Hi, we've got a request from a university robotics group that studies how fingers turn an object in the grasp by touch alone, without watching it. They want a five-fingered tactile hand that stands on the bench, palm up. We'd build about two a year. Students will run it all day, wear out fingertips and fix it themselves, so a fingertip has to come off with hand tools in ten minutes.

Typical objects are printed blocks about 90 x 80 x 55 mm. The hand should turn one at least 10 degrees either way before a finger has to let go and take a new hold. Each fingertip must hold 0.2 kg anywhere in its reach for as long as an experiment lasts, and survive an 18 N push outward, away from the palm. A finger joint should swing a quarter turn in 0.3 s unloaded. The tips must feel contact over their front and rounded end, at least 50 times a second. It stands free in a dry lab within a 400 mm square, no taller than 350 mm with the fingers straight up, and under 6 kg so that one person can carry it. People will lean a hand on the palm, say 100 N.

They have a 12 V, 40 A bench supply with a female XT60 outlet, and one free USB-A port on the computer. There must be a stop that you can slap, 150 N, which cuts power to the motors but leaves the logging alive. For making it we have the usual prototype shop: mills, lathes, a welding bay, sheet metal, several kinds of 3D printer, a router and a bench for small rubber moulds, plus outside firms for castings, gears, plating, circuit boards and plastic mouldings.

**Design reasoning**

**What a finger has to do**

To turn a block, a tip must follow an arc about the palm's middle while it keeps pressing inward. Two flexion joints alone move the tip in one upright plane, so each finger also needs a roll joint with a vertical axis. That makes fifteen joints.

I put the roll axes on a 140 mm radius, 72° apart. A 90 mm object and an 18 mm tip radius put the middle of the tip 63 mm from the centre, 77 mm inward of its roll axis. Turning the object 10° moves the tip sideways by 63 × sin 10° = 11 mm, or 8° of roll. I allow ±45°, which leaves room for off-centre grips and for swinging across to a new hold. Flexion runs from -30° to +90°.

The lower flexion axis is 113 mm above the bench and crosses the roll axis. The upper one is 68 mm further on, and the middle of the dome 96.5 mm beyond that. The dome's middle is thus 164.5 mm from the lower axis.

**Motors in the fingers or in the base**

Tendons would keep the fingers slim. But 3 N m on a 10 mm pulley radius is 300 N in the cord, round every bend, and students would have to re-tension it. I put a servo at each joint instead.

The worst holding case is a straight, horizontal finger. The payload asks 0.2 × 9.81 × 0.1645 = 0.32 N m. The finger's own links, about 121 g at 51 mm and 126 g at 136 mm, add 0.23 N m. That is about 0.55 N m at the lower joint. The 18 N push asks 18 × 0.1645 = 3.0 N m.

The Dynamixel XM430-W210 gives 0.6 N m lasting and 3.0 N m at stall, and turns at 462°/s, so a quarter turn takes 0.2 s. Its slower sister, at 276°/s, has more torque but needs 0.33 s. Driver and absolute encoder are inside the case.

At each flexion joint a U-shaped hinge bracket straddles the servo, screwed to the horn on one side and a free-turning idler on the other. Only the horn's arm carries torque, so the web twists. With 24 mm width and 3 mm sheet, 3 × 3000 / (24 × 3²) = 42 MPa of shear, equivalent to about 72 MPa. The 8 mm hole in the middle and a screw hole on either side leave 10.4 mm of that width, and up to 72 × 24 / 10.4 = 166 MPa; 5052-H32 yields near 190 MPa. At 2 mm it would reach 166 × (3 / 2)² = 374 MPa, so the sheet is 3 mm. Five M2 screws on the upper half of the horn's 16 mm circle hold the arm; since they lie to one side of the axis, the torque puts about 110 N on the outermost two. A notch in each arm lets the bracket slide off past the horn's boss.

**Keeping the finger's weight off the roll servo**

Standing the finger directly on the roll servo's horn is simplest, but the push acts 230 mm above it: 4.1 N m of tilting, on an output rated for 40 N at 10 mm. So the finger stands on a turned hub in a 25 x 41 x 8 mm four-point bearing, in a milled pedestal on the upper plate. There the moment is 3.9 N m, or 118 N across the 33 mm ball circle, against a 2.9 kN rating.

Servo and bearing now sit on different plates and will not line up exactly. An Oldham coupling takes up 1 mm of offset and 0.5 mm of height either way, so nothing is fitted by hand and the finger's tilting moment stays off the horn. The coupling and hub are hollow, and the two flexion servos' leads pass up the middle. The leads are tied to a printed guide on the turning side and to a post on the fixed side, so when the finger rolls, only the short loop between them bends.

**A fingertip that feels round a dome**

A camera behind a soft pad reads a flat area well, but to see the half cylinder and the dome together it needs a very wide lens and a hollow core. I use light in clear silicone: touch changes how much light from the LEDs reaches the photodiodes. A ten-sided core carries narrow boards on its front and slopes, with 32 LED channels and 30 photodiodes. Over the front boards lies 7 mm of silicone, then a mirror coat and a 0.5 mm black skin that keeps room light out.

With the film that carries the boards, the core's faces are 10.2 mm from the axis. With 0.8 mm boards and the silicone, the tip is 36 mm across, 37 mm with its skin.

Separate boards would mean wiring 62 channels by hand in every tip. Instead the rigid areas sit on one 0.1 mm polyimide film (the parts list still says PET, which reflow would ruin), soldered and tested flat, then bent at 1 mm inside radius and glued on a resin-printed skeleton.  Multiplexers in the tip bring everything down to a 14-way flat cable. It runs down the finger's back in loops, under a clamp on each flexion servo.

One frame is 32 × 30 = 960 readings. At 50 frames a second that is 48,000 conversions, well within the 500,000 that the microcontroller's converter can do.

**The base, the current and the stop**

Two 5 mm aluminium pentagons, 150 mm from centre to side, stand 40 mm apart on hexagon posts. At the lower one's corners, arms 14 mm wide carry the feet at a 200 mm radius. With 150 N on one foot, its arm sees 150 × 20 / (14 × 5² / 6) = 51 MPa. The roll servos lie between them, horn upward: 34 mm of case plus 4 mm of horn and boss. At two hands a year the plates are laser-cut, then milled, drilled and tapped. A 3 mm palm cover closes the upper plate's 210 mm opening; under 100 N in the middle it sags about 0.3 mm.

Fifteen stalled servos draw 15 × 2.3 = 34.5 A. Chaining a finger's three servos would put 6.9 A through a 3 A plug, so each has its own lead and resettable fuse. A round power board carries the main fuse, a relay and a 10 A fuse per finger. Five finger boards scan the tips and reach the computer through one USB hub.

The stop button breaks the relay's coil circuit; the logic lives on USB power. It faces up, so that a slap presses the hand onto its feet; facing sideways, it would pass the whole slap on as a shove. It sits in a 40 mm wide ear of the upper plate, milled down to 3 mm round the hole for its nut. Its whole head stands outside the pentagon's edge, where a flat palm can hit it. With 150 N on the head's outer rim, even 3 mm across the ear's full width at the hole would see only 150 × 15 / (23.8 × 3² / 6) = 63 MPa; 6061-T6 yields above 240 MPa.

**Putting it together and taking it apart**

Boards and roll servos go on the bottom plate, with spacers, leads and guides. The upper plate comes down with its posts and the stop button, then the couplings and the pedestal units. The fingers are built upward: foot bracket, servo, hinge bracket, and again. To change a tip, unplug the flat cable at its back, undo ten M2 screws and slide the bracket off. A flexion lead is changed by cutting its ties and plug, drawing new wires in by the old ones and crimping.

**Check against the brief**

- Turn 10° either way: met in joint travel, 8° of the ±45° roll for a centred block. Whether the tips keep their grip is to be tested.
- 0.2 kg per tip: to be tested. At full reach it takes 0.55 N m with the load at the dome's middle and 0.59 N m at its apex, of 0.6 N m lasting, so servo heating decides. If it is too much, the lower joints need a stronger servo, just as fast.
- 18 N outward: to be tested. It equals the servo's stall torque, and the hinge bracket's web is at 166 of 190 MPa with its holes counted; the stress peaks at their edges are still to be worked out.
- Quarter turn in 0.3 s: 0.2 s at no-load speed leaves 0.1 s to start and stop; to be timed.
- Contact over front and dome: covered by the layout; sensitivity to be tested. 50 readings a second: to be tested.
- 400 mm square: met, 394 x 376 mm over the arms of the feet, with the cable loops inside that. That holds with the fingers upright; bent fully outward they reach beyond it. If the buyer wants the square kept then too, the -30° limit must shrink. Height: met, 296 mm.
- Under 6 kg: met. I budgeted 4.5 kg, but plates and cover (1.9 kg), servos (1.2 kg) and the rest come to about 5.1 kg.
- Standing free: met by the sum. The push tips with 18 × 0.278 = 5.0 N m. It is worst square to the line between two feet, 162 mm from the centre. Four fingers stretched out the same way take up to 4 × 0.23 = 0.9 N m off what the weight resists with, and even 4.5 kg leaves 4.5 × 9.81 × 0.162 - 0.9 = 6.2 N m. Feet under the pentagon itself, at a 152 mm radius, would leave only 4.5 N m, and the hand could fall over. Such poses are to be tested.
- 100 N on the palm: met. On a 20 mm spot in the cover's middle, 3 × 100 / (2π × 3²) × (1 + 1.33 × ln(105 / 10)) = 22 MPa, of over 240.
- Supply: met, 34.5 of 40 A. USB: one plug, as asked, but the current that five tips, their controllers and the hub draw from that port is to be measured. Above 0.5 A, the hub needs its own 5 V supply, which the stop must not cut.
- Stop: strength met in the ear, to be confirmed by the maker for the button; logging missed in part. Touch logging stays alive on USB power, but the servos' encoders lose their 12 V with the motors, so joint angles are missing after a stop. Is touch alone enough for the buyer, or must each joint get an encoder on USB power? The model has no such encoders; their place at each joint and their wiring would have to be worked out. The slap itself relies on the wide feet: the 30 mm head reaches 180 mm from the centre, where 150 N tips with 150 × (0.180 - 0.162) = 2.7 N m, against the 6.2 N m above. A slanting slap can still shove a free-standing base; the bottom plate has M6 and M4 threads for a fixture.
- Tip change in ten minutes: to be timed.
- Running all day: not shown. Flat cables, lead loops and gears must be cycled to find their life.

Some weak spots stay open. The servos have no brakes, so the stop lets the object drop: may it? Joint limits exist only in software; the roll joints need hard stops to save their leads. Gear backlash of 0.25° in the lower joint alone is 0.7 mm at the dome's middle: is that fine enough for the group? A sideways 18 N push on a straight finger puts 3.0 / 0.038 = 79 N on horn and idler, above the servo's catalogue load of 40 N, so these joints need bearings of their own. The 35 A main fuse sits barely over the full stall current; it and the 35 A relay must go up a size. The flat cables' loops are exposed and can snag; they need guards.

Release waits for these changes, the tests listed above and the buyer's answers on joint angles, square, drop and backlash.

design.py (build123d, millimetres) builds the pieces and their assembly, and ends with product, the parts list, where each made piece names the folder of its shop programs. Its other words: bodies: what moves as one, the first standing still; joins: how the copies of a body hold; joints: a tree, each at 0 in the pose drawn; cables: drawn only; order: each copy with the way it comes from, and how far; show: about six seconds of the product at work; prop: only held or worked on; yearly: how many are made in a year; spec: the ratings, loads, sizes and flows of such a product; drives: what moves each axis; tools: tool points with their payload. Part 1 of 3:

FILE: design.py
"""Five-finger tactile hand: three smart servos and one optical fingertip to a finger, on a two-deck pentagonal base."""
import functools
import math
from collections import defaultdict

from build123d import *


# ---------------------------------------------------------------- axes
# A finger's own frame: x points away from the palm's middle, y to the horn's side, z along the finger.
FINGERS = 5
SECTOR = 360 / FINGERS
ROOT_R = 140  # circle of the roll axes
ROOT_RISE = 57  # deck to the lower flexion axis
HINGE_H = 28  # flexion axis to the hinge bracket's mounting face
SADDLE_H = 40  # foot bracket's mounting face to the flexion axis
MIDDLE_L = HINGE_H + SADDLE_H  # lower to upper flexion axis
ROLL_RANGE, FLEX_RANGE = (-45, 45), (-30, 90)  # limits set in the servos
# Roll, lower and upper flexion in the grasp: back, back left, front left, front right and back right finger.
POSE = [(0, 16, 32.5), (-5, 3.3, 26.1), (-17.6, 16.3, 21.9), (12, 10.3, 28.1), (5.3, 24, 23.2)]
SLOT_SIDE = [-1, -1, 1, -1, 1]  # which of its two slots each finger's flat cable takes
HANG = [0.5, 1, 0, 0.2, 1]  # how each flat cable's slack lies: 0 up by the fingertip, 1 down by the pedestal

# ---------------------------------------------------------------- base
APOTHEM, CORNER_R, PLATE_T = 150, 5, 5
FOOT_D, FOOT_H, FOOT_R = 12, 6, 200  # rubber feet, on arms of the bottom plate
ARM_W, ARM_L, ARM_ROOT = 14, 30, 8  # the arms run on into the plate
POST_H, POST_FLATS = 40, 7
FLOOR = FOOT_H + PLATE_T  # top of the bottom plate
DECK = FLOOR + POST_H + PLATE_T  # top of the frame plate
CORNER_POST = (179, 0)
STUD_POST, STUD_L, STUD_SINK = (ROOT_R, 40), 10, 0.5  # this post hangs on a set screw that ends inside the frame plate
SCREWED_POSTS = [(ROOT_R, -40), (109, 32), (109, -32)]
SLOT_AT, SLOT_L, SLOT_W = (145, 64), 17, 2  # out from the middle and along the edge; 2 wide for the cutter
BUSH_T, GLUE_GAP = 0.3, 0.02  # sleeving lines the slots that are in use
HATCH_D = 210  # opening under the palm cover
VENT_D, VENT_R = 60, 85  # in the bottom plate, between the finger boards
# In the middle of each side of the bottom plate: radius and thread. The hand stands free on its feet; a fixture's screws come from below,
# through spacers as high as the feet, and end inside the plate
BENCH_HOLES = [(138, 6), (122, 4)]
CLEAR = {2: 2.2, 2.5: 2.8, 3: 3.4, 4: 4.5}  # clearance holes
PITCH = {2: 0.4, 2.5: 0.45, 3: 0.5, 4: 0.7, 6: 1}
HEAD_D = {2: 3.8, 2.5: 4.5, 3: 5.5, 4: 7}  # ISO 4762
KEY = {2: 1.5, 2.5: 2, 3: 2.5, 4: 3}
PALM_R, PALM_T = 108, 3
LOBE_W, LOBE_END, LOBE_CORNER, LOBE_ROOT, LOBE_SCREW_R = 53, 137, 10, 8, 125
LOBE_SINK_D, LOBE_SINK = 8.5, 1.5
PEDESTAL_W, PEDESTAL_H, PEDESTAL_CORNER, PEDESTAL_SCREWS = 50, 14, 3.5, 40
PEDESTAL_SINK_D, PEDESTAL_SINK = 6, 3
LEAD_IN = 0.3  # also the break on the plates' edges

# ---------------------------------------------------------------- servo, Dynamixel XM430 faces
CASE_W, CASE_T, CASE_L, CASE_NOSE, CASE_CHAMFER = 28.5, 34, 46.5, 11.25, 2
TAIL_STEP, TAIL_STEP_Z = 1, -27.5  # both faces step in where the foot bracket lies
TAIL_T = CASE_T - 2 * TAIL_STEP
CASE_SEAMS = (10.5, -3, -9.2)
CASE_SCREW_X, NOSE_SCREW_Z, TAIL_SCREW_Z, CASE_THREAD = 11, 8, -32, 8.5
NOSE_SINK_D, NOSE_SINK = 4.8, 2.5
SIDE_HOLE_Y, SIDE_HOLE_Z, SIDE_THREAD, END_HOLE_X = 6, (-4, -28), 4, 8
HORN_D, HORN_T, HORN_PROUD, HORN_PCD, HORN_HOLES, BOSS_D, BOSS_H = 20.5, 4, 2, 16, 8, 8, 2
HORN_FACE = CASE_T / 2 + HORN_PROUD
SHAFT_D, SHAFT_L = 8, 5  # output shaft and the idler's peg
IDLER_JOURNAL, IDLER_FLANGE, IDLER_BORE = 10, 12, 5
IDLER_SINK = 1.75  # the disc floats along its peg, and its screws draw it out to the bracket
PLUG_W, PLUG_T, PLUG_L, WIRE_PITCH = 9.5, 3.8, 6.5, 2.5  # JST EH, three ways
PORT_Y, PORT_Z, PORT_MOUTH = -12.5, -14, 2.5
SERVO_STALL, SERVO_RATED, SERVO_SPEED = 3.0, 0.6, 462  # N m, N m, degrees a second

# ---------------------------------------------------------------- roll joint
BEARING_ID, BEARING_OD, BEARING_W, BALL_PCD, BALL_D, BALLS = 25, 41, 8, 33, 4, 15
JOURNAL_D, SEAT_D = BEARING_ID + 0.01, BEARING_OD - 0.02  # k5 on the hub, N7 in the pedestal
RING_CLEAR_D, COLLAR_D = 36, 29  # shoulders for the outer and the inner ring
RECESS_D, RECESS = BEARING_OD + 0.05, 1.5  # in the frame plate
PILOT_D, PILOT_H = BEARING_OD - 0.05, 3  # the ring that stands in the recess, centres the pedestal and carries the outer ring
BEARING_Z = DECK - RECESS + PILOT_H
SEAT_L = BEARING_Z + BEARING_W - DECK
# An Oldham coupling joins horn and hub. It takes up 1 mm of offset and 0.5 mm of height either way, so that nothing is fitted and the horn bears only torque.
ROLL_HORN_Z = FLOOR + CASE_T / 2 + HORN_FACE
COUPLING_D, COUPLING_T, COUPLING_FLOAT = 26, 2.5, 0.5
GROOVE_W, GROOVE_H, TONGUE_PLAY, TONGUE_H, GROOVE_TURN = 5, 3, 0.03, 2.8, 135
LEAD_BORE = 12  # with its liner, it passes a servo plug, 10.2 across its corners, beside another lead
COUPLING_BORE = 14  # clear of the leads wherever the disc slides
CLAMP_FLANGE, CLAMP_SPIGOT, CLAMP_PLAY, CLAMP_GAP = GROOVE_H, 3.3, 0.03, 0.3  # the gap to the hub lets the screws squeeze the inner ring, also one at its least width
SPACER_H = BEARING_Z - CLAMP_FLANGE - COUPLING_FLOAT - COUPLING_T - ROLL_HORN_Z
SPACER_BORE, SPACER_SINK, SPACER_SLOT_TURN = 8.05, 2.2, GROOVE_TURN + 90
HUB_Z = BEARING_Z + CLAMP_SPIGOT + CLAMP_GAP
HUB_H, JOURNAL_L = DECK + ROOT_RISE - SADDLE_H - HUB_Z, BEARING_Z + BEARING_W - HUB_Z
HUB_PCD, HUB_SINK_D, HUB_SINK, HUB_THREAD, HUB_SCREWS = 19, 4.2, 4.5, 6, 4
SPIGOT_PLAY, SPIGOT_H = 0.2, 1.5
DISC_D, DISC_T = 38, 2.5
# The two flexion leads are tied to a guide in the spacer's slot, and to the post that it faces at mid-roll. Only the free loop between the two ties bends.
LEAD_D, LEAD_PITCH, LEAD_BEND = 1.3, 1.35, 3.9
DUCT_W, DUCT_H, DUCT_WALL, DUCT_X, DUCT_PLAY = 4.1, 3, 0.8, (7, 16.5), 0.2  # the guide's channel, and its two ends from the roll axis
DUCT_KEY_D, DUCT_KEY_X, DUCT_EDGE, FLARE_R, FLARE_TURN = 7.2, 9.3, 0.5, 3.3, 60
SPACER_SLOT_W, SPACER_POCKET_D = DUCT_W + 2 * DUCT_WALL + DUCT_PLAY, DUCT_KEY_D + DUCT_PLAY
TIE_W, TIE_T, TIE_HEAD, TIE_SQUEEZE, TIE_NOTCH = 1.8, 0.8, (2.4, 3.2, 3.2), 0.1, 1
GUIDE_TIE_X, POST_TIE_Z, POST_TIE_TURN = 15, 23, 60
LINER_L = HUB_Z + HUB_H + SPIGOT_H + LEAD_IN - (BEARING_Z - CLAMP_FLANGE)  # from the clamp ring's underside to just over the hub's spigot

# ---------------------------------------------------------------- brackets
SHEET_T, HINGE_T = 2, 3  # foot and hinge brackets, bent at an inside radius of one thickness
LINK_SCREWS = 17  # square of four M2.5 from a foot bracket into what carries it
FORK_PLAY, SADDLE_PLAY, FORK_LEAD_IN = 0.3, 0.2, 0.8  # hinge bracket over horn and idler, servo in foot bracket, and the chamfer inside their arms
FORK_HALF, SADDLE_HALF = HORN_FACE + FORK_PLAY / 2, (TAIL_T + SADDLE_PLAY) / 2
SADDLE_PILOT, SADDLE_FLANGE, SADDLE_CORNER = 14.5, 12, 2.5
HINGE_W, HINGE_TAPER_Z, HINGE_END_W, HINGE_END, HINGE_CORNER, HINGE_NOTCH = 24, 22, 22, 3.2, 2.4, 8.6
HINGE_WINDOW, HINGE_WINDOW_Z, WINDOW_CORNER = (8, 4), 14.5, 1  # clear of the bend
HINGE_PILOT, NECK_PCD = 8, 16
HORN_SCREWS = [(HORN_PCD / 2 * math.cos(math.radians(a)), HORN_PCD / 2 * math.sin(math.radians(a))) for a in range(0, 181, 45)]
CLAMP_L, CLAMP_W, CLAMP_T, CLAMP_CORNER = 21, 8.5, 3, 1
FOAM_L, FOAM_T, FOAM_SQUEEZE = 18, 2, 0.65  # the pad between a clamp and the flat cable
FLAT_WAYS, FLAT_PITCH, FLAT_T = 14, 0.5, 0.15  # its ends are stiffened to the 0.3 of the Hirose FH12 sockets
FLAT_W = (FLAT_WAYS + 1) * FLAT_PITCH
FLAT_PLAY, CLAMP_HOLE = 0.2, 2.7  # beside the cable in the clamp's channel, and ISO 273 fine holes that leave a wall of 0.8 to it

# ---------------------------------------------------------------- fingertip; z from the upper flexion axis, sensing toward -x
TIP_R, TIP_L, DOME_Z = 18, 72, 96.5
GUIDE_T, SKIN_T = 7, 0.5
BODY_Z = DOME_Z + TIP_R - TIP_L  # where the back begins
SKIRT_Z = 34  # the sensing side reaches further down
NECK_D, NECK_FLATS = 24, 22
INSERT_D, INSERT_L, INSERT_PLAY = 3.5, 5, 0.1  # bonded in, since cured resin does not melt
# The sensor is one rigid-flex board. Its parts stand on rigid areas in front of the film
TILE_T, TILE_W = 0.8, 5
FLEX_T = 0.1
CREASE_R = 10 * FLEX_T  # inside radius of every bend: the copper is strained by 2.3 % at most, once
FLANK_Y = 12.2  # the film runs round one flank, from the ledge to the scanner board
FACETS = 10
FACET = TIP_R - GUIDE_T - TILE_T  # axis to a facet
LEDGE_X = 1  # where the skeleton's back begins
LEDGE_TILT, LEDGE_W, LEDGE_MIDDLE = 25, 7.4, 3.35  # the two ledges, whose strips shine along the surface, lean back from the last facets' edges
CORE_TOP, STRIP_TOP, STRIP_LANDS_Z, LONG_STRIP_Z, SHORT_STRIP_Z = 95.5, 94, 70, 34.5, 53
PETAL_Z, CROWN_Z, CROWN, CROWN_TILE, PETAL_L, PETAL_DROP = 96, 106.7, 5, 3.9, 10.2, 0.2
PETAL_TILT, PETAL_SLANT = math.degrees(math.atan2(FACET - CROWN, CROWN_Z - PETAL_Z)), math.hypot(FACET - CROWN, CROWN_Z - PETAL_Z)
SCANNER_X, SCANNER_Z, SCANNER_W, SCANNER_L, SCANNER_LANDS_Y = 12.5, 57.5, 22, 39, 8.5
SCANNER_FACE = SCANNER_X + TILE_T
PAD_W, PAD_X, PAD_Z = 14, (20, 18), 53  # the bare pad on the back: width, rise at its two ends, and where it slopes down to the socket
PAD_HOLE_D, PAD_HOLE_X, PAD_HOLE_Z = 2.5, 15, 47  # takes a locating pin of each mould
TROUGH_W, TROUGH_L, TROUGH_R = 8.5, 4, 4  # under the flat cable: its stiff end lies in line with the socket
SOCKET_Z = 66  # upper end of the window over the flat cable's socket
RIM_W, RIM_X, RIM_Z, RIM_EDGE = 18, (20.3, 19.2), 68, 1.8
TAG_Y, TAG_Z = (10, 15.5), (45.5, 52.5)  # small window in the skin beside the pad

# ---------------------------------------------------------------- electrics in the base
BOARD_T, STANDOFF_H = 1.6, 6
BOARD_Z = FLOOR + STANDOFF_H
BOARD_HOLE = 3.2
FINGER_BOARD_R = 75
FINGER_BOARD = [(-29, -18), (-8, -28), (27, -28), (39, -21), (39, 21), (27, 28), (-8, 28), (-29, 18)]
FINGER_BOARD_HOLES = [(-23.5, -13.5), (-23.5, 13.5), (24, -23), (24, 23)]
SUPPLY_SOCKET, FLAT_SOCKET, MODULE_AT = (-22.5, 0), (33.5, 0), (4, 0)
SERVO_SOCKETS = [(25, 12), (25, 0), (25, -12)]  # for the roll, the lower and the upper servo
BOARD_CORNER = 2
POWER_BOARD_D, POWER_OUTLET_R, POWER_INLET_R, STOP_SOCKET_R = 88, 35, 30, 35
POWER_HOLE, POWER_TURN, STOP_TURN, USB_TURN = (36, 10.5), 198, 126, 342
HUB_SIZE, HUB_R, HUB_EARS, HUB_EAR, HUB_PORT_PITCH = (24, 70, 20), 136, 79, (10, 9, 3), 11
# Ways, pitch and housing of the JST EH, VH and XH plugs
PLUGS = {"Servo": (3, WIRE_PITCH, (PLUG_W, PLUG_T, PLUG_L)), "Power": (2, 3.96, (7.9, 8.4, 13)), "Stop": (2, 2.5, (5.9, 4.1, 7.5))}
SOCKET_WALL, SOCKET_FLOOR, PLUG_KEY = 0.8, 1.5, 0.8
INLET_FRONT, XT_PITCH, XT_PIN, XT_PIN_L, XT_HOLE = 15, 7.2, 3.5, 7, 2.7  # XT60
XT_SHROUD, XT_KEY = 1, 2.5
VH_PITCH, VH_HOLE, LEG_PLAY, LEG_L = PLUGS["Power"][1], 1.7, 0.3, 3  # solder legs of the heavy sockets
USB_SHELL, USB_GRIP = (12, 4.5, 12), (20, 8, 16)  # USB-A
MODULE_SIZE, MODULE_PORT, MODULE_OVERHANG = (21, 51, 1), (8, 5.8, 2.7), 1.3  # Raspberry Pi Pico
MICRO_SHELL, MICRO_DEPTH, MICRO_GRIP = (6.85, 6.5, 1.8), 5, (10.6, 8, 19)  # micro-B, with an angled grip
CORD_D, CORD_SQUEEZE, CORD_CLAMP, CORD_SCREWS, CORD_AT = 3.5, 0.5, (10, 32, 7.5), 24, (130, -20)  # strain relief of the two supply pairs
EAR_W, EAR_T, EAR_HOLE, EAR_SINK_D = 40, 3, 16.2, 26  # the frame plate's ear for the stop button, milled thinner from below for its nut
STOP_D, STOP_COLLAR, STOP_HEAD, STOP_RISE, STOP_NECK, STOP_DEEP, STOP_TABS, STOP_TRAVEL = 16, (20, 5), (30, 14), 27, 9.5, 28, (8.8, 13, 6), 4
STOP_R = APOTHEM + STOP_HEAD[0] / 2  # the whole head stands clear of the pentagon's edge, for a palm to strike and fingers to reset

# ---------------------------------------------------------------- the block that it turns
BLOCK_L, BLOCK_W, BLOCK_ARM, BLOCK_H, BLOCK_EDGE, BLOCK_LIFT = 92, 80, 39, 54, 2, 80
BLOCK_PLACE = Location((27.5, 27.1, 229.2), (0, -2.7, -6.9))  # its outer lower corner

UP, DOWN = (Align.CENTER, Align.CENTER, Align.MIN), (Align.CENTER, Align.CENTER, Align.MAX)
CORNERS = [Rot(0, 0, 90 + k * SECTOR) for k in range(FINGERS)]
SIDES = [Rot(0, 0, 90 + (k + 0.5) * SECTOR) for k in range(FINGERS)]


def at(frame, x=0.0, y=0.0, z=0.0):
    """A point of a frame, in the frame that holds it."""
    return (frame * Pos(x, y, z)).position


def way(frame, x, y, z):
    return (at(frame, x, y, z) - frame.position).normalized()


def around(frames, *points):
    """The same points in each of the frames, in plan."""
    return [(at(f, *p).X, at(f, *p).Y) for f in frames for p in points]


def square(side, x=0):
    return [(x + i * side / 2, j * side / 2) for i in (-1, 1) for j in (-1, 1)]


def ring(diameter, count):
    return around([Rot(0, 0, k * 360 / count) for k in range(count)], (diameter / 2, 0))


def slab(x, y, z):
    """A block between two limits on each axis."""
    return Solid.make_box(x[1] - x[0], y[1] - y[0], z[1] - z[0], Plane((x[0], y[0], z[0])))


# ================================================================ base
ROLL_CASE_HOLES = [(ROOT_R - z, y) for z in (NOSE_SCREW_Z, TAIL_SCREW_Z) for y in (-CASE_SCREW_X, CASE_SCREW_X)]
HUB_HOLES = around([Rot(0, 0, USB_TURN)], (HUB_R, -HUB_EARS / 2), (HUB_R, HUB_EARS / 2))
CORD_PLACE = Rot(0, 0, POWER_TURN) * Pos(*CORD_AT, FLOOR)
CORD_HOLES = around([CORD_PLACE], (0, -CORD_SCREWS / 2), (0, CORD_SCREWS / 2))
VENTS = around(SIDES[1:], (VENT_R, 0))  # the stop button's leads cross the first side
POWER_HOLES = around(CORNERS, POWER_HOLE)
STANDOFF_HOLES = around(CORNERS, *[(FINGER_BOARD_R + x, y) for x, y in FINGER_BOARD_HOLES]) + POWER_HOLES


def pentagon(turns, reach, width):
    """A plate's outline, with a round-ended arm at each of these turns."""
    with BuildSketch() as outline:
        RegularPolygon(APOTHEM, FINGERS, major_radius=False, rotation=90)
        fillet(outline.vertices(), CORNER_R)
        with Locations([turn * Pos(reach - ARM_L / 2, 0) for turn in turns]):
            SlotCenterToCenter(ARM_L, width)
        fillet(sorted(outline.vertices(), key=lambda v: Vector(v).length)[:2 * len(turns)], ARM_ROOT)
    return outline.sketch


def make_bottom_plate():
    with BuildPart() as plate:
        extrude(pentagon(CORNERS, FOOT_R, ARM_W), PLATE_T)
        with Locations(VENTS):
            Hole(VENT_D / 2)
        chamfer(plate.edges().group_by(Axis.Z)[-1], LEAD_IN)
        with Locations(around(CORNERS, CORNER_POST)):
            Hole(CLEAR[3] / 2)
        with Locations(around(CORNERS, STUD_POST, *SCREWED_POSTS)):
            Hole(CLEAR[4] / 2)
        with Locations(around(CORNERS, *ROLL_CASE_HOLES)):
            Hole(CLEAR[2.5] / 2)
        for radius, size in BENCH_HOLES:  # M6 and M4
            with Locations(around(SIDES, (radius, 0))):
                Hole(size / 2)
        with Locations(STANDOFF_HOLES + HUB_HOLES + CORD_HOLES):  # M3
            Hole(3 / 2)
    return plate.part


def make_frame_plate():
    with BuildPart() as plate:
        extrude(pentagon([Rot(0, 0, STOP_TURN)], STOP_R, EAR_W), PLATE_T)
        Hole(HATCH_D / 2)
        chamfer(plate.edges().group_by(Axis.Z)[-1], LEAD_IN)
        with Locations([(*p, PLATE_T) for p in around(CORNERS, (ROOT_R, 0))]):
            CounterBoreHole(RING_CLEAR_D / 2, RECESS_D / 2, RECESS)
        with Locations(around(CORNERS, CORNER_POST)):
            Hole(CLEAR[3] / 2)
        with Locations(around(CORNERS, *SCREWED_POSTS)):
            Hole(CLEAR[4] / 2)
        with Locations(around(CORNERS, STUD_POST) + around(SIDES, (LOBE_SCREW_R, 0))):  # M4
            Hole(4 / 2)
        with Locations(Rot(0, 0, STOP_TURN) * Pos(STOP_R, 0)):  # stop button, and its nut below
            Hole(EAR_HOLE / 2)
            Cylinder(EAR_SINK_D / 2, PLATE_T - EAR_T, align=UP, mode=Mode.SUBTRACT)
        with Locations(around(CORNERS, *square(PEDESTAL_SCREWS, ROOT_R))):  # M3
            Hole(3 / 2)
        with BuildSketch():
            with Locations([side * Pos(SLOT_AT[0], s * SLOT_AT[1]) for side in SIDES for s in (-1, 1)]):
                SlotOverall(SLOT_L, SLOT_W, rotation=90)
        extrude(amount=PLATE_T, mode=Mode.SUBTRACT)
    return plate.part


def make_slot_bush():
    """A ring of sleeving, pressed flat and glued in flush."""
    with BuildPart() as bush:
        with BuildSketch():
            SlotOverall(SLOT_L - 2 * GLUE_GAP, SLOT_W - 2 * GLUE_GAP, rotation=90)
            offset(amount=-BUSH_T, mode=Mode.SUBTRACT)
        extrude(amount=PLATE_T)
    return bush.part


def palm_outline():
    with BuildSketch() as outline:
        Circle(PALM_R, align=Align.CENTER)
        with Locations([side * Pos(LOBE_END / 2, 0) for side in SIDES]):
            RectangleRounded(LOBE_END, LOBE_W, LOBE_CORNER)
        roots = [v for v in outline.vertices() if abs(Vector(v).length - PALM_R) < 0.01 and min(abs(at(s.inverse(), *v).Y - t * LOBE_W / 2) for s in SIDES for t in (-1, 1)) < 0.01]
        fillet(roots, LOBE_ROOT)
    return outline.sketch


def make_palm_cover():
    with BuildPart() as cover:
        extrude(palm_outline(), PALM_T)
        chamfer(cover.edges().group_by(Axis.Z)[-1], LEAD_IN)
        with Locations([(*p, PALM_T) for p in around(SIDES, (LOBE_SCREW_R, 0))]):
            CounterBoreHole(CLEAR[4] / 2, LOBE_SINK_D / 2, LOBE_SINK)
    return cover.part


def make_pedestal():
    with BuildPart() as pedestal:
        with BuildSketch():
            RectangleRounded(PEDESTAL_W, PEDESTAL_W, PEDESTAL_CORNER)
        extrude(amount=PEDESTAL_H)
        with Locations(Rot(180, 0, 0)):  # seat of the roll bearing
            CounterBoreHole(RING_CLEAR_D / 2, SEAT_D / 2, SEAT_L)
        mouth = pedestal.faces().sort_by(Axis.Z)[0].inner_wires()[0].edges()
        chamfer(mouth + pedestal.faces().sort_by(Axis.Z)[-1].outer_wire().edges(), LEAD_IN)
        with Locations([(*p, PEDESTAL_H) for p in square(PEDESTAL_SCREWS)]):
            CounterBoreHole(CLEAR[3] / 2, PEDESTAL_SINK_D / 2, PEDESTAL_SINK)
    return pedestal.part


def make_supply_clamp():
    """Squeezes the two supply pairs on the bottom plate, so that a pull does not reach the power board."""
    with BuildPart() as clamp:
        with BuildSketch():
            RectangleRounded(*CORD_CLAMP[:2], CLAMP_CORNER)
        extrude(amount=CORD_CLAMP[2])
        Box(CORD_CLAMP[0], 4 * (CORD_D + CORD_SQUEEZE), CORD_D - CORD_SQUEEZE, align=UP, mode=Mode.SUBTRACT)
        with GridLocations(0, CORD_SCREWS, 1, 2):
            Hole(CLEAR[3] / 2)
    return clamp.part


# ================================================================ roll joint
def make_output_spacer():
    """The coupling's driving half. It sits on the horn's boss; its slot takes the lead guide, which the round pocket keys."""
    with BuildPart() as spacer:
        Cylinder(COUPLING_D / 2, SPACER_H, align=UP)
        Hole(SPACER_BORE / 2)
        chamfer(spacer.edges().filter_by(GeomType.CIRCLE), LEAD_IN)
        with Locations([(*p, SPACER_H) for p in ring(HORN_PCD, HUB_SCREWS)]):
            CounterBoreHole(CLEAR[2] / 2, HUB_SINK_D / 2, SPACER_SINK)
        with Locations(Pos(0, 0, SPACER_H) * Rot(0, 0, GROOVE_TURN)):
            Box(COLLAR_D, GROOVE_W, GROOVE_H, align=DOWN, mode=Mode.SUBTRACT)
        with Locations(Rot(0, 0, SPACER_SLOT_TURN)):
            Box(COLLAR_D, SPACER_SLOT_W, SPACER_H, align=(Align.MIN, Align.CENTER, Align.MIN), mode=Mode.SUBTRACT)
            with Locations((DUCT_KEY_X, 0)):
                Hole(SPACER_POCKET_D / 2)
    return spacer.part


def make_lead_guide():
    """A nylon hood over the six wires. It keeps them off the slot's walls and the sliding disc, and its flared mouth gives their loop a radius.
    The tie lies in the notch, and presses the wires against the roof."""
    start, end = DUCT_X
    with BuildPart() as guide:
        add(slab(DUCT_X, (-DUCT_W / 2 - DUCT_WALL, DUCT_W / 2 + DUCT_WALL), (0, DUCT_H + DUCT_WALL)))
        fillet(guide.edges().filter_by(Axis.X).group_by(Axis.Z)[-1], DUCT_EDGE)
        with Locations((DUCT_KEY_X, 0)):
            Cylinder(DUCT_KEY_D / 2, DUCT_H + DUCT_WALL, align=UP)
        split(bisect_by=Plane.YZ.offset(start), keep=Keep.TOP)
        Box(2 * end, DUCT_W, DUCT_H, align=UP, mode=Mode.SUBTRACT)
        fillet([e for e in guide.edges().filter_by(Axis.Y) if abs(e.center().Z - DUCT_H) < 0.01], DUCT_EDGE)
        for s in (-1, 1):
            with BuildSketch(Plane.YZ.offset(end)):
                with Locations((s * (DUCT_W + DUCT_WALL) / 2, DUCT_H / 2)):
                    Rectangle(DUCT_WALL, DUCT_H)
            revolve(axis=Axis((end, s * (DUCT_W / 2 + FLARE_R), 0), (0, 0, s)), revolution_arc=FLARE_TURN)
        with Locations((GUIDE_TIE_X, 0)):
            Box(TIE_W + DUCT_PLAY, DUCT_KEY_D, TIE_NOTCH, align=UP, mode=Mode.SUBTRACT)
    return guide.part


def cable_tie(loop):
    """Drawn tight round a loop, with its head on the loop's -x side and its tail cut off."""
    with BuildPart() as tie:
        extrude(offset(loop, TIE_T, mode=Mode.PRIVATE), TIE_W / 2, both=True)
        with Locations((loop.bounding_box().min.X, loop.bounding_box().center().Y)):
            Box(*TIE_HEAD, align=(Align.MAX, Align.CENTER, Align.CENTER))
        extrude(loop, TIE_W / 2, both=True, mode=Mode.SUBTRACT)
    return tie.part


def make_guide_tie():
    with BuildSketch() as loop:
        with Locations((0, DUCT_H + DUCT_WALL)):
            RectangleRounded(DUCT_W + 2 * DUCT_WALL, DUCT_WALL + 2 * LEAD_D - TIE_SQUEEZE, DUCT_EDGE, align=(Align.CENTER, Align.MAX))
    return cable_tie(loop.sketch)


def make_post_tie():
    corner, leads = POST_FLATS / math.sqrt(3), POST_FLATS / 2 + 2 * LEAD_D - TIE_SQUEEZE
    with BuildSketch() as loop:
        Polygon((leads, -DUCT_W / 2), (leads, DUCT_W / 2), (0, corner), (-POST_FLATS / 2, corner / 2), (-POST_FLATS / 2, -corner / 2), (0, -corner), align=None)
    return cable_tie(loop.sketch)


def make_hub_liner():
    """Sleeving that lines the leads' way through clamp ring and hub."""
    with BuildPart() as liner:
        Cylinder(LEAD_BORE / 2 - GLUE_GAP, LINER_L, align=UP)
        Hole(LEAD_BORE / 2 - GLUE_GAP - BUSH_T)
    return liner.part


def make_coupling_disc():
    """Its lower tongues slide along x, and its upper ones along y."""
    with BuildPart() as disc:
        with Locations(Pos(0, 0, COUPLING_T) * Rot(0, 0, 90), Rot(180, 0, 0)):
            Box(COLLAR_D, GROOVE_W - TONGUE_PLAY, TONGUE_H, align=UP)
        chamfer(disc.edges().group_by(Axis.Z)[0].filter_by(Axis.X) + disc.edges().group_by(Axis.Z)[-1].filter_by(Axis.Y), LEAD_IN)
        Cylinder(COUPLING_D / 2, COUPLING_T, align=UP)
        Cylinder(COUPLING_D / 2, COUPLING_D, mode=Mode.INTERSECT)
        Hole(COUPLING_BORE / 2)
    return disc.part


def make_clamp_ring():
    """The coupling's driven half. Its spigot centres it in the bearing, and its flange clamps the inner ring against the hub."""
    with BuildPart() as clamp:
        Cylinder(COLLAR_D / 2, CLAMP_FLANGE, align=DOWN)
        Cylinder((BEARING_ID - CLAMP_PLAY) / 2, CLAMP_SPIGOT, align=UP)
        Hole(LEAD_BORE / 2)
        rims = clamp.edges().filter_by(GeomType.CIRCLE).group_by(Axis.Z)
        chamfer(rims[0] + rims[-1], LEAD_IN)
        with Locations(Rot(0, 0, SPACER_SLOT_TURN)):
            Box(2 * COLLAR_D, GROOVE_W, GROOVE_H, align=DOWN, mode=Mode.SUBTRACT)
        with Locations(ring(HUB_PCD, HUB_SCREWS)):  # M2
            Hole(2 / 2)
    return clamp.part


def make_pilot_ring():
    with BuildPart() as pilot:
        Cylinder(PILOT_D / 2, PILOT_H, align=UP)
        chamfer(pilot.edges().filter_by(GeomType.CIRCLE), LEAD_IN)
        Hole(RING_CLEAR_D / 2)
    return pilot.part


def make_roll_hub():
    """Journal, collar and the black disc that the finger stands on."""
    journal, collar, disc, spigot, under = JOURNAL_D / 2, COLLAR_D / 2, DISC_D / 2, (SADDLE_PILOT - SPIGOT_PLAY) / 2, HUB_H - DISC_T
    with BuildPart() as hub:
        with BuildSketch(Plane.XZ) as section:
            Polygon((LEAD_BORE / 2, 0), (journal, 0), (journal, JOURNAL_L), (collar, JOURNAL_L), (collar, under), (disc, under), (disc, HUB_H), (spigot, HUB_H),
                    (spigot, HUB_H + SPIGOT_H), (LEAD_BORE / 2, HUB_H + SPIGOT_H), align=None)
            rows = section.vertices().group_by(Axis.Y)
            chamfer(rows[0] + rows[-1] + section.vertices().group_by(Axis.X)[-1], LEAD_IN)
        revolve(axis=Axis.Z)
        with Locations([(*p, HUB_H) for p in ring(HUB_PCD, HUB_SCREWS)]):
            CounterBoreHole(CLEAR[2] / 2, HUB_SINK_D / 2, HUB_SINK)
        with Locations([(*p, HUB_H) for p in square(LINK_SCREWS)]):  # M2.5
            Cylinder(2.5 / 2, HUB_THREAD, align=DOWN, mode=Mode.SUBTRACT)
    return hub.part


def bearing_ring(bore, outer):
    with BuildPart() as race:
        with BuildSketch(Plane.XZ) as section:
            with Locations(((bore + outer) / 4, BEARING_W / 2)):
                Rectangle((outer - bore) / 2, BEARING_W)
            chamfer(section.vertices(), LEAD_IN)
            with Locations((BALL_PCD / 2, BEARING_W / 2)):
                Circle(BALL_D * 0.52, mode=Mode.SUBTRACT)
        revolve(axis=Axis.Z)
    return race.part


def make_bearing_outer_ring():
    return bearing_ring(BALL_PCD + 0.6 * BALL_D, BEARING_OD)


def make_bearing_inner_ring():
    return bearing_ring(BEARING_ID, BALL_PCD - 0.6 * BALL_D)


def make_bearing_balls():
    with BuildPart() as balls:
        with BuildSketch(Plane.XZ):  # the cage
            with Locations((BALL_PCD / 2, BEARING_W / 2 + 0.2 * BALL_D)):
                Rectangle(0.35 * BALL_D, 0.8 * BALL_D)
        revolve(axis=Axis.Z)
        with Locations([(*p, BEARING_W / 2) for p in ring(BALL_PCD, BALLS)]):
            Sphere(BALL_D / 2)
    return balls.part


# ================================================================ servo; its output turns about y
FACING = {1: Rot(-90, 0, 0), -1: Rot(90, 0, 0)}  # z toward the horn's or the idler's side
OUTWARD = {1: Rot(0, 90, 0), -1: Rot(0, -90, 0)}  # z toward the finger's back or front
NOSE_HOLES = [Pos(x, s * CASE_T / 2, NOSE_SCREW_Z) * FACING[s] for s in (1, -1) for x in (-CASE_SCREW_X, CASE_SCREW_X)]
TAIL_HOLES = [Pos(x, s * TAIL_T / 2, TAIL_SCREW_Z) * FACING[s] for s in (1, -1) for x in (-CASE_SCREW_X, CASE_SCREW_X)]
SIDE_HOLES = [Pos(s * CASE_W / 2, y, z) * OUTWARD[s] for s in (1, -1) for z in SIDE_HOLE_Z for y in (-SIDE_HOLE_Y, SIDE_HOLE_Y)]
END_HOLES = [Pos(x, y, z) * turn for z, turn in ((CASE_NOSE, Rot(0, 0, 0)), (CASE_NOSE - CASE_L, Rot(180, 0, 0))) for x in (-END_HOLE_X, END_HOLE_X) for y in (SIDE_HOLE_Y,)]
PORTS = {s: Pos(s * (CASE_W / 2 - PORT_MOUTH), PORT_Y, PORT_Z) * OUTWARD[s] for s in (1, -1)}


def make_servo_case():
    """Holds the coreless motor, the 212.6 to 1 spur train, the output bearing, the magnetic encoder and the driver."""
    with BuildPart() as case:
        with BuildSketch(Plane.XZ) as outline:
            with Locations((0, CASE_NOSE - CASE_L / 2)):
                Rectangle(CASE_W, CASE_L)
            chamfer(outline.vertices(), CASE_CHAMFER)
        extrude(amount=CASE_T / 2, both=True)
        chamfer([e for f in case.faces().filter_by(Axis.Y) for e in f.edges()], 0.4)
        with BuildSketch(*[Plane.XZ.offset(-y) for y in CASE_SEAMS]):
            add(outline.sketch_local)
            offset(amount=-0.3, kind=Kind.INTERSECTION, mode=Mode.SUBTRACT)
        extrude(amount=0.15, both=True, mode=Mode.SUBTRACT)
        with Locations([Pos(0, s * CASE_T / 2, 0) * FACING[s] for s in (1, -1)]):
            CounterBoreHole(SHAFT_D / 2, HORN_D / 2 + 0.25, HORN_T - HORN_PROUD + 0.2, HORN_T - HORN_PROUD + SHAFT_L)
        with Locations([Pos(0, s * CASE_T / 2, TAIL_STEP_Z) for s in (1, -1)]):
            Box(CASE_W, 2 * TAIL_STEP, CASE_L, align=DOWN, mode=Mode.SUBTRACT)
        with Locations(NOSE_HOLES):
            Cylinder(NOSE_SINK_D / 2, NOSE_SINK, align=DOWN, mode=Mode.SUBTRACT)
        with Locations(NOSE_HOLES + TAIL_HOLES):
            Cylinder(2.5 / 2, CASE_THREAD, align=DOWN, mode=Mode.SUBTRACT)
        with Locations(SIDE_HOLES + END_HOLES):
            Cylinder(2.5 / 2, SIDE_THREAD, align=DOWN, mode=Mode.SUBTRACT)
        with Locations(*PORTS.values()):
            Box(PLUG_W, PLUG_T, PLUG_L, align=DOWN, mode=Mode.SUBTRACT)
            with Locations((0, -1, 0)):
                Box(PLUG_W + 1, 2 * PLUG_T, PORT_MOUTH, align=UP, mode=Mode.SUBTRACT)
    return case.part


def make_servo_horn():
    """Output disc on its splined shaft; its face lies on z = 0."""
    with BuildPart() as horn:
        Cylinder(HORN_D / 2, HORN_T, align=DOWN)
        chamfer(horn.edges().group_by(Axis.Z)[-1], LEAD_IN)
        Cylinder(BOSS_D / 2, BOSS_H, align=UP)
        chamfer(horn.edges().filter_by(GeomType.CIRCLE).group_by(Axis.Z)[-1], LEAD_IN)
        Cylinder(SHAFT_D / 2 - 0.02, HORN_T + SHAFT_L, align=DOWN)
        with Locations(ring(HORN_PCD, HORN_HOLES)):  # M2
            Hole(2 / 2)
        with BuildSketch(Plane.XY.offset(BOSS_H)):  # socket of the centre screw
            RegularPolygon(KEY[2.5] / 2, 6, major_radius=False)
        extrude(amount=-BOSS_H, mode=Mode.SUBTRACT)
    return horn.part


def make_idler_disc():
    with BuildPart() as disc:
        Cylinder(HORN_D / 2, HORN_T, align=DOWN)
        chamfer(disc.edges().group_by(Axis.Z)[-1], LEAD_IN)
        CounterBoreHole(IDLER_JOURNAL / 2, IDLER_FLANGE / 2 + 0.1, IDLER_SINK)
        with Locations(ring(HORN_PCD, HORN_HOLES)):  # M2
            Hole(2 / 2)
    return disc.part


def make_idler_cap():
    with BuildPart() as cap:
        with Locations((0, 0, -0.15)):
            Cylinder(IDLER_FLANGE / 2, 1, align=DOWN)
            Cylinder(IDLER_JOURNAL / 2 - 0.03, HORN_T + 0.05, align=DOWN)
            Cylinder(SHAFT_D / 2 + 0.015, HORN_T + SHAFT_L - 0.5, align=DOWN)
        Hole(IDLER_BORE / 2)
    return cap.part


def plug_housing(size):
    """Two cut corners key it."""
    with BuildPart() as housing:
        Box(*size, align=DOWN)
        chamfer(housing.edges().filter_by(Axis.Z).group_by(Axis.Y)[-1], PLUG_KEY)
    return housing.part


def make_plug(ways, pitch, size):
    with BuildPart() as plug:
        add(plug_housing(size))
        with GridLocations(pitch, 0, ways, 1):
            Box(0.7 * pitch, 0.8 * pitch, 2, align=DOWN, mode=Mode.SUBTRACT)
    return plug.part


def make_socket(ways, pitch, size, leg=0):
    with BuildPart() as socket:
        Box(size[0] + 2 * SOCKET_WALL, size[1] + 2 * SOCKET_WALL, SOCKET_FLOOR + 0.6 * size[2], align=UP)
        with Locations((0, 0, SOCKET_FLOOR + size[2])):
            add(plug_housing(size), mode=Mode.SUBTRACT)
        if leg:
            with GridLocations(pitch, 0, ways, 1):
                Cylinder(leg / 2, LEG_L, align=DOWN)
    return socket.part


# ================================================================ brackets, about the flexion axis
def channel(inside, web, way_up, legs, sheet):
    """Section of a U in y and z: its web's outer face at z = web, and the legs toward way_up."""
    with BuildSketch() as section:
        with Locations((0, web + way_up * legs)):
            RectangleRounded(inside + 2 * sheet, 2 * legs, 2 * sheet)
            RectangleRounded(inside, 2 * (legs - sheet), sheet, mode=Mode.SUBTRACT)
    return Plane.YZ * section.sketch


def fork_mouth(half, end, way_up):
    """Section of the lead-in between two arms that end at z = end."""
    with BuildSketch() as section:
        Polygon((-half - FORK_LEAD_IN, end), (half + FORK_LEAD_IN, end), (half, end - way_up * FORK_LEAD_IN), (-half, end - way_up * FORK_LEAD_IN), align=None)
    return Plane.YZ * section.sketch


def hinge_arm():
    """One arm in x and z, with the notch that passes the horn's boss."""
    with BuildSketch() as arm:
        Polygon((-HINGE_END_W / 2, -HINGE_END), (HINGE_END_W / 2, -HINGE_END), (HINGE_W / 2, HINGE_TAPER_Z), (HINGE_W / 2, HINGE_H),
                (-HINGE_W / 2, HINGE_H), (-HINGE_W / 2, HINGE_TAPER_Z), align=None)
        with Locations((0, -HINGE_END)):
            SlotCenterToCenter(2 * HINGE_END, HINGE_NOTCH, rotation=90, mode=Mode.SUBTRACT)
        fillet(arm.vertices().group_by(Axis.Y)[0], HINGE_CORNER)
        with Locations((0, HINGE_WINDOW_Z)):
            RectangleRounded(*HINGE_WINDOW, WINDOW_CORNER, mode=Mode.SUBTRACT)
    return arm.sketch


def make_hinge_bracket():
    with BuildPart() as bracket:
        extrude(channel(2 * FORK_HALF, HINGE_H, -1, 2 * HINGE_H, HINGE_T), HINGE_W / 2, both=True)
        extrude(Plane.XZ * hinge_arm(), CASE_T, both=True, mode=Mode.INTERSECT)
        extrude(fork_mouth(FORK_HALF, -HINGE_END, -1), HINGE_W, both=True, mode=Mode.SUBTRACT)
        with Locations([Pos(x, 0, z) * FACING[1] for x, z in HORN_SCREWS]):
            Hole(CLEAR[2] / 2)
        Hole(HINGE_PILOT / 2)
        with Locations(ring(NECK_PCD, 4) + square(LINK_SCREWS)):
            Hole(CLEAR[2.5] / 2)
    return bracket.part


def make_foot_bracket():
    with BuildPart() as bracket:
        extrude(channel(2 * SADDLE_HALF, -SADDLE_H, 1, SADDLE_H, SHEET_T), CASE_W / 2, both=True)
        split(bisect_by=Plane.XY.offset(SADDLE_FLANGE - SADDLE_H), keep=Keep.BOTTOM)
        fillet(bracket.edges().filter_by(Axis.Y).group_by(Axis.Z)[-1], SADDLE_CORNER)
        extrude(fork_mouth(SADDLE_HALF, SADDLE_FLANGE - SADDLE_H, 1), CASE_W, both=True, mode=Mode.SUBTRACT)
        with Locations(TAIL_HOLES[:2]):
            Hole(CLEAR[2.5] / 2)
        with Locations((0, 0, -SADDLE_H)):
            Hole(SADDLE_PILOT / 2)
            with Locations(square(LINK_SCREWS)):
                Hole(CLEAR[2.5] / 2)
    return bracket.part


def make_cable_clamp():
    with BuildPart() as clamp:
        with BuildSketch():
            RectangleRounded(CLAMP_W, CLAMP_L, CLAMP_CORNER)
        extrude(amount=CLAMP_T)
        Box(CLAMP_W, FLAT_W + FLAT_PLAY, FLAT_T + FOAM_T - FOAM_SQUEEZE, align=UP, mode=Mode.SUBTRACT)
        with GridLocations(0, 2 * SIDE_HOLE_Y, 1, 2):
            Hole(CLAMP_HOLE / 2)
    return clamp.part


def make_clamp_pad():
    """Foam tape at its free thickness; the clamp squeezes it by a third."""
    with BuildPart() as pad:
        Box(FOAM_L, FLAT_W, FOAM_T, align=UP)
    return pad.part


# ================================================================ fingertip
def on_facet(turn):
    """A board on a long facet: its x along the finger, its z outward, its lands at the origin."""
    return Rot(0, 0, turn) * Location(Plane((-FACET, 0, STRIP_LANDS_Z), x_dir=(0, 0, 1), z_dir=(-1, 0, 0)))


FACET_TURN = 360 / FACETS
LONG_STRIPS = [on_facet(k * FACET_TURN) for k in (-1, 0, 1)]
SIDE_STRIPS = [on_facet(k * FACET_TURN) for k in (-2, 2)]
CORE_HALF = FACET / math.cos(math.radians(FACET_TURN / 2))  # axis to a facet's edge
LEDGES = {s: Pos(0, s * CORE_HALF) * Rot(0, 0, -s * LEDGE_TILT) for s in (-1, 1)}
LEDGE_STRIPS = [ledge * Pos(FACET, s * LEDGE_MIDDLE) * on_facet(0) for s, ledge in LEDGES.items()]
PETALS = [Rot(0, 0, k * SECTOR) * Pos(-(FACET + CROWN) / 2, 0, (PETAL_Z + CROWN_Z) / 2) * Rot(0, PETAL_TILT - 90, 0) * Pos(-PETAL_DROP, 0) for k in range(5)]
CROWN_PLACE = Pos(0, 0, CROWN_Z)
SCANNER_PLACE = Location(Plane((SCANNER_X, 0, SCANNER_Z), x_dir=(0, 1, 0), z_dir=(1, 0, 0)))
FAR = 2 * TIP_R
# The flexible circuit's outer face in plan, from one free edge to the other: ledge, five facets, ledge, flank and back.
FOLDS = [*around([LEDGES[1]], (0, LEDGE_MIDDLE + TILE_W / 2)), *around([Rot(0, 0, 90 + k * FACET_TURN) for k in range(6)], (CORE_HALF, 0)),
         *around([LEDGES[-1]], (0, -LEDGE_W)), (SCANNER_X, -FLANK_Y), (SCANNER_X, SCANNER_W / 2)]


def tile(x0, x1, width=TILE_W):
    with BuildPart() as board:
        with Locations(((x0 + x1) / 2, 0)):
            Box(x1 - x0, width, TILE_T, align=UP)
    return board.part


def make_long_strip():
    """Four photodiodes between five pairs of LEDs."""
    return tile(LONG_STRIP_Z - STRIP_LANDS_Z, STRIP_TOP - STRIP_LANDS_Z)


def make_short_strip():
    """Three photodiodes and three pairs of LEDs."""
    return tile(SHORT_STRIP_Z - STRIP_LANDS_Z, STRIP_TOP - STRIP_LANDS_Z)


def make_dome_petal():
    """One photodiode and one LED."""
    return tile(-PETAL_L / 2, PETAL_L / 2)


def make_dome_crown():
    """One photodiode under the apex."""
    with BuildPart() as board:
        with BuildSketch():
            RegularPolygon(CROWN_TILE, 5, major_radius=False)
        extrude(amount=TILE_T)
    return board.part

def make_scanner_board():
    """Two 32-way multiplexers, the amplifier, the LED driver and the flat cable's socket."""
    with BuildPart() as board:
        Box(SCANNER_W, SCANNER_L, TILE_T, align=(Align.CENTER, Align.MIN, Align.MIN))
    return board.part


SENSOR_BOARDS = {"Long strip": (make_long_strip, LONG_STRIPS), "Short strip": (make_short_strip, LEDGE_STRIPS + SIDE_STRIPS), "Dome petal": (make_dome_petal, PETALS),
                 "Dome crown": (make_dome_crown, [CROWN_PLACE]), "Scanner board": (make_scanner_board, [SCANNER_PLACE])}


def bent_outline(first, bends, last, inset):
    """The film's outer face, or what lies inset behind it: anticlockwise from the first corners, round the bends, to the last ones."""
    points = [Vector(p) for p in (first[-1], *bends, last[0])]
    with BuildSketch() as section:
        Polygon(*first, *bends, *last, align=None)
        if inset:
            offset(amount=-inset, kind=Kind.INTERSECTION)
        for a, p, b in zip(points, points[1:], points[2:]):
            convex = (p - a).cross(b - p).Z > 0
            fillet(section.vertices().sort_by_distance(p)[0], CREASE_R + (FLEX_T - inset if convex else inset))
    return section.sketch


def wrapped(inset):
    """What the flexible circuit encloses, in plan, left open on the side of its two free edges."""
    return bent_outline(around([LEDGES[1]], (0, TIP_R)), FOLDS[1:-1], [(SCANNER_X, FAR)], inset)


def domed(inset):
    """What it encloses in x and z, from the crown down over the first petal."""
    return Plane.XZ * bent_outline([(FAR, CROWN_Z)], [(-CROWN, CROWN_Z), (-FACET, PETAL_Z)], [(-FACET, STRIP_TOP), (FAR, STRIP_TOP)], inset)


@functools.cache
def make_flex_circuit():
    """The film of the rigid-flex board: a sleeve round the core, and a tongue that ends in a star on the dome. It runs on under every rigid area."""
    with BuildPart() as arm:
        extrude(domed(0) - domed(FLEX_T), TILE_W / 2, both=True)
        add(slab((-FAR, 0), (-FAR, FAR), (CORE_TOP, CROWN_Z)), mode=Mode.INTERSECT)
        tongue = arm.part
        split(bisect_by=Plane(PETALS[0] * Pos(-PETAL_L / 2, 0) * OUTWARD[1]), keep=Keep.TOP)
    with BuildPart() as flex:
        with BuildSketch(Plane.XY.offset(SCANNER_Z)):
            add(wrapped(0))
            add(wrapped(FLEX_T), mode=Mode.SUBTRACT)
            with Locations(Pos(*FOLDS[0]) * Rot(0, 0, -LEDGE_TILT), Pos(SCANNER_X, FOLDS[-1][1])):
                Rectangle(2 * TILE_W, FAR, align=(Align.CENTER, Align.MIN), mode=Mode.SUBTRACT)
        extrude(amount=CORE_TOP - SCANNER_Z)
        add(tongue)
        with Locations([Rot(0, 0, k * SECTOR) for k in range(1, len(PETALS))]):
            add(arm.part)
        for make, places in SENSOR_BOARDS.values():
            underside = make().faces().sort_by(Axis.Z)[0]
            extrude([underside.moved(where) for where in places], FLEX_T)
    return flex.part


def faceted_core(grow, low, high):
    """Ten long facets, with the film's radius on their edges; grow = TILE_T gives the surface of the rigid areas."""
    with BuildPart() as core:
        with BuildSketch(Plane.XY.offset(low)):
            RegularPolygon(FACET + grow, FACETS, major_radius=False, rotation=FACET_TURN / 2)
        extrude(amount=high - low)
        fillet(core.edges().filter_by(Axis.Z), CREASE_R)
    return core.part


def dome_core():
    """Five slopes under the petals, and the crown, with the film's radius between them."""
    with BuildPart() as dome:
        add(faceted_core(-FLEX_T, CORE_TOP, CROWN_Z))
        slope = extrude(domed(FLEX_T), FAR, both=True, mode=Mode.PRIVATE)
        for k in range(len(PETALS)):
            add(Rot(0, 0, k * SECTOR) * slope, mode=Mode.INTERSECT)
    return dome.part


def capsule(radius, grow=0):
    """The fingertip's outer form: a dome on a cylinder whose sensing side reaches further down than its back."""
    with BuildPart() as form:
        with BuildSketch(Plane.XZ):
            with BuildLine():
                Polyline((0, DOME_Z + radius), (0, SKIRT_Z - grow), (radius, SKIRT_Z - grow), (radius, DOME_Z))
                CenterArc((0, DOME_Z), radius, 0, 90)
            make_face()
        revolve(axis=Axis.Z)
        add(slab((LEDGE_X + grow, FAR), (-FAR, FAR), (0, BODY_Z - grow)), mode=Mode.SUBTRACT)
    return form.part


def back_pad(width, rise, z, edge=0):
    with BuildPart() as pad:
        with BuildSketch(Plane.XZ):
            Polygon((SCANNER_X, z[0]), (rise[0], z[0]), (rise[1], z[1]), (SCANNER_X, z[1]), align=None)
        extrude(amount=width / 2, both=True)
        if edge:
            fillet([e for e in pad.edges() if e.center().X > SCANNER_X and e.center().Z > z[0] + edge], edge)
    return pad.part


def neck():
    with BuildPart() as stem:
        with Locations((0, 0, HINGE_H)):
            Cylinder(NECK_D / 2, BODY_Z - HINGE_H, align=UP)
            Box(NECK_D, NECK_FLATS, BODY_Z - HINGE_H, align=UP, mode=Mode.INTERSECT)
        add(slab((-FAR, LEDGE_X), (-FAR, FAR), (SKIRT_Z, BODY_Z)), mode=Mode.SUBTRACT)
    return stem.part


def socket_window():
    return slab((SCANNER_X, FAR), (-PAD_W / 2, PAD_W / 2), (BODY_Z, SOCKET_Z))


@functools.cache
def make_skeleton():
    flank = FACET * math.sin(math.radians(FACET_TURN))  # where the long strips end and the short ones begin
    with BuildPart() as skeleton:
        with Locations((0, 0, BODY_Z)):
            Cylinder(TIP_R, SCANNER_Z - BODY_Z, align=UP)
        split(bisect_by=Plane.YZ.offset(LEDGE_X), keep=Keep.TOP)
        with Locations([ledge * Pos(FLEX_T, 0, SHORT_STRIP_Z) for ledge in LEDGES.values()]):  # the ledges' strips stand on these steps
            Box(TILE_W, FAR, TIP_R, align=(Align.MAX, Align.CENTER, Align.MIN), mode=Mode.SUBTRACT)
        add(faceted_core(-FLEX_T, SKIRT_Z, SHORT_STRIP_Z))
        add(faceted_core(TILE_T, SKIRT_Z, SHORT_STRIP_Z) & slab((-flank, LEDGE_X), (-FAR, FAR), (0, SHORT_STRIP_Z)))
        with BuildSketch(Plane.XY.offset(SHORT_STRIP_Z)):
            add(wrapped(FLEX_T))
            Circle(TIP_R, mode=Mode.INTERSECT)
        extrude(amount=CORE_TOP - SHORT_STRIP_Z)
        add(dome_core())
        add(back_pad(PAD_W, PAD_X, (BODY_Z, PAD_Z)))
        with BuildSketch(Plane.XZ):  # the pad's slope
            Polygon((PAD_X[1], PAD_Z), (PAD_X[1], SCANNER_Z), (SCANNER_FACE, SCANNER_Z), align=None)
        extrude(amount=PAD_W / 2, both=True, mode=Mode.SUBTRACT)
        with BuildSketch(Plane.XZ):
            with Locations((SCANNER_FACE, SCANNER_Z)):
                RectangleRounded(FAR, 2 * (TROUGH_L + TROUGH_R), TROUGH_R, align=(Align.MIN, Align.CENTER))
        extrude(amount=TROUGH_W / 2, both=True, mode=Mode.SUBTRACT)
        add(neck())
        with Locations((0, 0, HINGE_H)):
            Cone((HINGE_PILOT - SPIGOT_PLAY) / 2 - LEAD_IN, (HINGE_PILOT - SPIGOT_PLAY) / 2, SPIGOT_H, align=DOWN)
            with Locations(ring(NECK_PCD, 4)):
                Cylinder((INSERT_D + INSERT_PLAY) / 2, INSERT_L, align=UP, mode=Mode.SUBTRACT)
        with Locations(Pos(PAD_HOLE_X, 0, PAD_HOLE_Z) * OUTWARD[1]):
            Cylinder(PAD_HOLE_D / 2, TIP_R, align=UP, mode=Mode.SUBTRACT)
    return skeleton.part


def sensor_core():
    """All that stands in the mould: the skeleton and the rigid-flex board."""
    return [make_skeleton(), make_flex_circuit(), *[make().moved(where) for make, places in SENSOR_BOARDS.values() for where in places]]


@functools.cache
def make_waveguide():
    """Clear silicone cast on the finished core, and coated with aluminium-filled silicone as its mirror; behind, it pots the scanner board above its socket."""
    core = sensor_core()
    with BuildPart() as guide:
        add(capsule(TIP_R))
        add(socket_window(), mode=Mode.SUBTRACT)
        for piece in core:
            add(piece, mode=Mode.SUBTRACT)
    return guide.part


@functools.cache
def make_skin():
    with BuildPart() as skin:
        add(capsule(TIP_R + SKIN_T, SKIN_T))
        add(back_pad(RIM_W, RIM_X, (BODY_Z - SKIN_T, RIM_Z), RIM_EDGE))
        add(capsule(TIP_R), mode=Mode.SUBTRACT)
        add(neck(), mode=Mode.SUBTRACT)
        add(socket_window(), mode=Mode.SUBTRACT)
        add(slab((0, FAR), TAG_Y, TAG_Z), mode=Mode.SUBTRACT)
    return skin.part


def make_block():
    with BuildPart() as block:
        with BuildSketch():
            Polygon((0, 0), (-BLOCK_L, 0), (-BLOCK_L, -BLOCK_ARM), (-BLOCK_ARM, -BLOCK_ARM), (-BLOCK_ARM, -BLOCK_W), (0, -BLOCK_W), align=None)
        extrude(amount=BLOCK_H)
        fillet(block.edges().filter_by(Axis.Z), BLOCK_EDGE)
        chamfer(block.edges().group_by(Axis.Z)[0] + block.edges().group_by(Axis.Z)[-1], BLOCK_EDGE / 4)
    return block.part


# ================================================================ electrics in the base
def make_finger_board():
    with BuildPart() as board:
        with BuildSketch() as outline:
            Polygon(*FINGER_BOARD, align=None)
            fillet(outline.vertices(), BOARD_CORNER)
        extrude(amount=BOARD_T)
        with Locations(FINGER_BOARD_HOLES):
            Hole(BOARD_HOLE / 2)
        with Locations(SUPPLY_SOCKET), GridLocations(0, VH_PITCH, 1, 2):
            Hole(VH_HOLE / 2)
    return board.part


def make_power_board():
    with BuildPart() as board:
        Cylinder(POWER_BOARD_D / 2, BOARD_T, align=UP)
        with Locations(POWER_HOLES):
            Hole(BOARD_HOLE / 2)
        with Locations([corner * Pos(POWER_OUTLET_R, 0) for corner in CORNERS]), GridLocations(0, VH_PITCH, 1, 2):
            Hole(VH_HOLE / 2)
        with Locations(Rot(0, 0, POWER_TURN) * Pos(POWER_INLET_R, 0)), GridLocations(0, XT_PITCH, 1, 2):
            Hole(XT_HOLE / 2)
    return board.part


MODULE_MOUTH = Pos(0, -MODULE_SIZE[1] / 2 - MODULE_OVERHANG, MODULE_SIZE[2] + MODULE_PORT[2] / 2)
MICRO_FRONT = MICRO_DEPTH - MICRO_SHELL[1]  # of the grip, from the socket's mouth
MICRO_LEAD = (0, MICRO_FRONT - MICRO_GRIP[1] / 2, MICRO_GRIP[2] - 3.5)  # where the lead leaves the grip
INWARD = (Align.CENTER, Align.MIN, Align.CENTER)


def make_controller_module():
    with BuildPart() as module:
        Box(*MODULE_SIZE, align=UP)
        Box(7, 7, MODULE_SIZE[2] + 0.9, align=UP)  # the microcontroller
        with Locations(MODULE_MOUTH):
            Box(*MODULE_PORT, align=INWARD)
            Box(MICRO_SHELL[0], MICRO_DEPTH, MICRO_SHELL[2], align=INWARD, mode=Mode.SUBTRACT)
    return module.part


def make_module_plug():
    with BuildPart() as plug:
        with Locations(MICRO_LEAD):
            Box(*MICRO_GRIP, align=DOWN)
        fillet(plug.edges().filter_by(Axis.Z), 1.5)
        with Locations((0, MICRO_FRONT, 0)):
            Box(*MICRO_SHELL, align=INWARD)
    return plug.part


HUB_PORTS = [Pos(-HUB_SIZE[0] / 2, (k - 2) * HUB_PORT_PITCH, HUB_SIZE[2] / 2) for k in range(FINGERS)]


def make_usb_hub():
    with BuildPart() as hub:
        Box(*HUB_SIZE, align=UP)
        fillet(hub.edges().filter_by(Axis.Z), 2)
        Box(HUB_EAR[0], HUB_EARS + HUB_EAR[1], HUB_EAR[2], align=UP)
        with GridLocations(0, HUB_EARS, 1, 2):
            Hole(CLEAR[3] / 2)
        with Locations(HUB_PORTS):
            Box(*USB_SHELL, align=(Align.MIN, Align.CENTER, Align.CENTER), mode=Mode.SUBTRACT)
    return hub.part


def make_usb_plug():
    with BuildPart() as plug:
        Box(*USB_GRIP, align=(Align.MAX, Align.CENTER, Align.CENTER))
        fillet(plug.edges().filter_by(Axis.X), 2)
        Box(*USB_SHELL, align=(Align.MIN, Align.CENTER, Align.CENTER))
    return plug.part


def make_supply_plug():
    """Female XT60 with its lead cover, on the power board's inlet."""
    with BuildPart() as plug:
        Box(*USB_GRIP, align=(Align.MAX, Align.CENTER, Align.CENTER))
        chamfer(plug.edges().filter_by(Axis.X).group_by(Axis.Z)[-1], XT_KEY)
        with Locations([Pos(0, 0, z) * OUTWARD[1] for z in (-XT_PITCH / 2, XT_PITCH / 2)]):
            Hole(XT_PIN / 2, XT_PIN_L)
    return plug.part
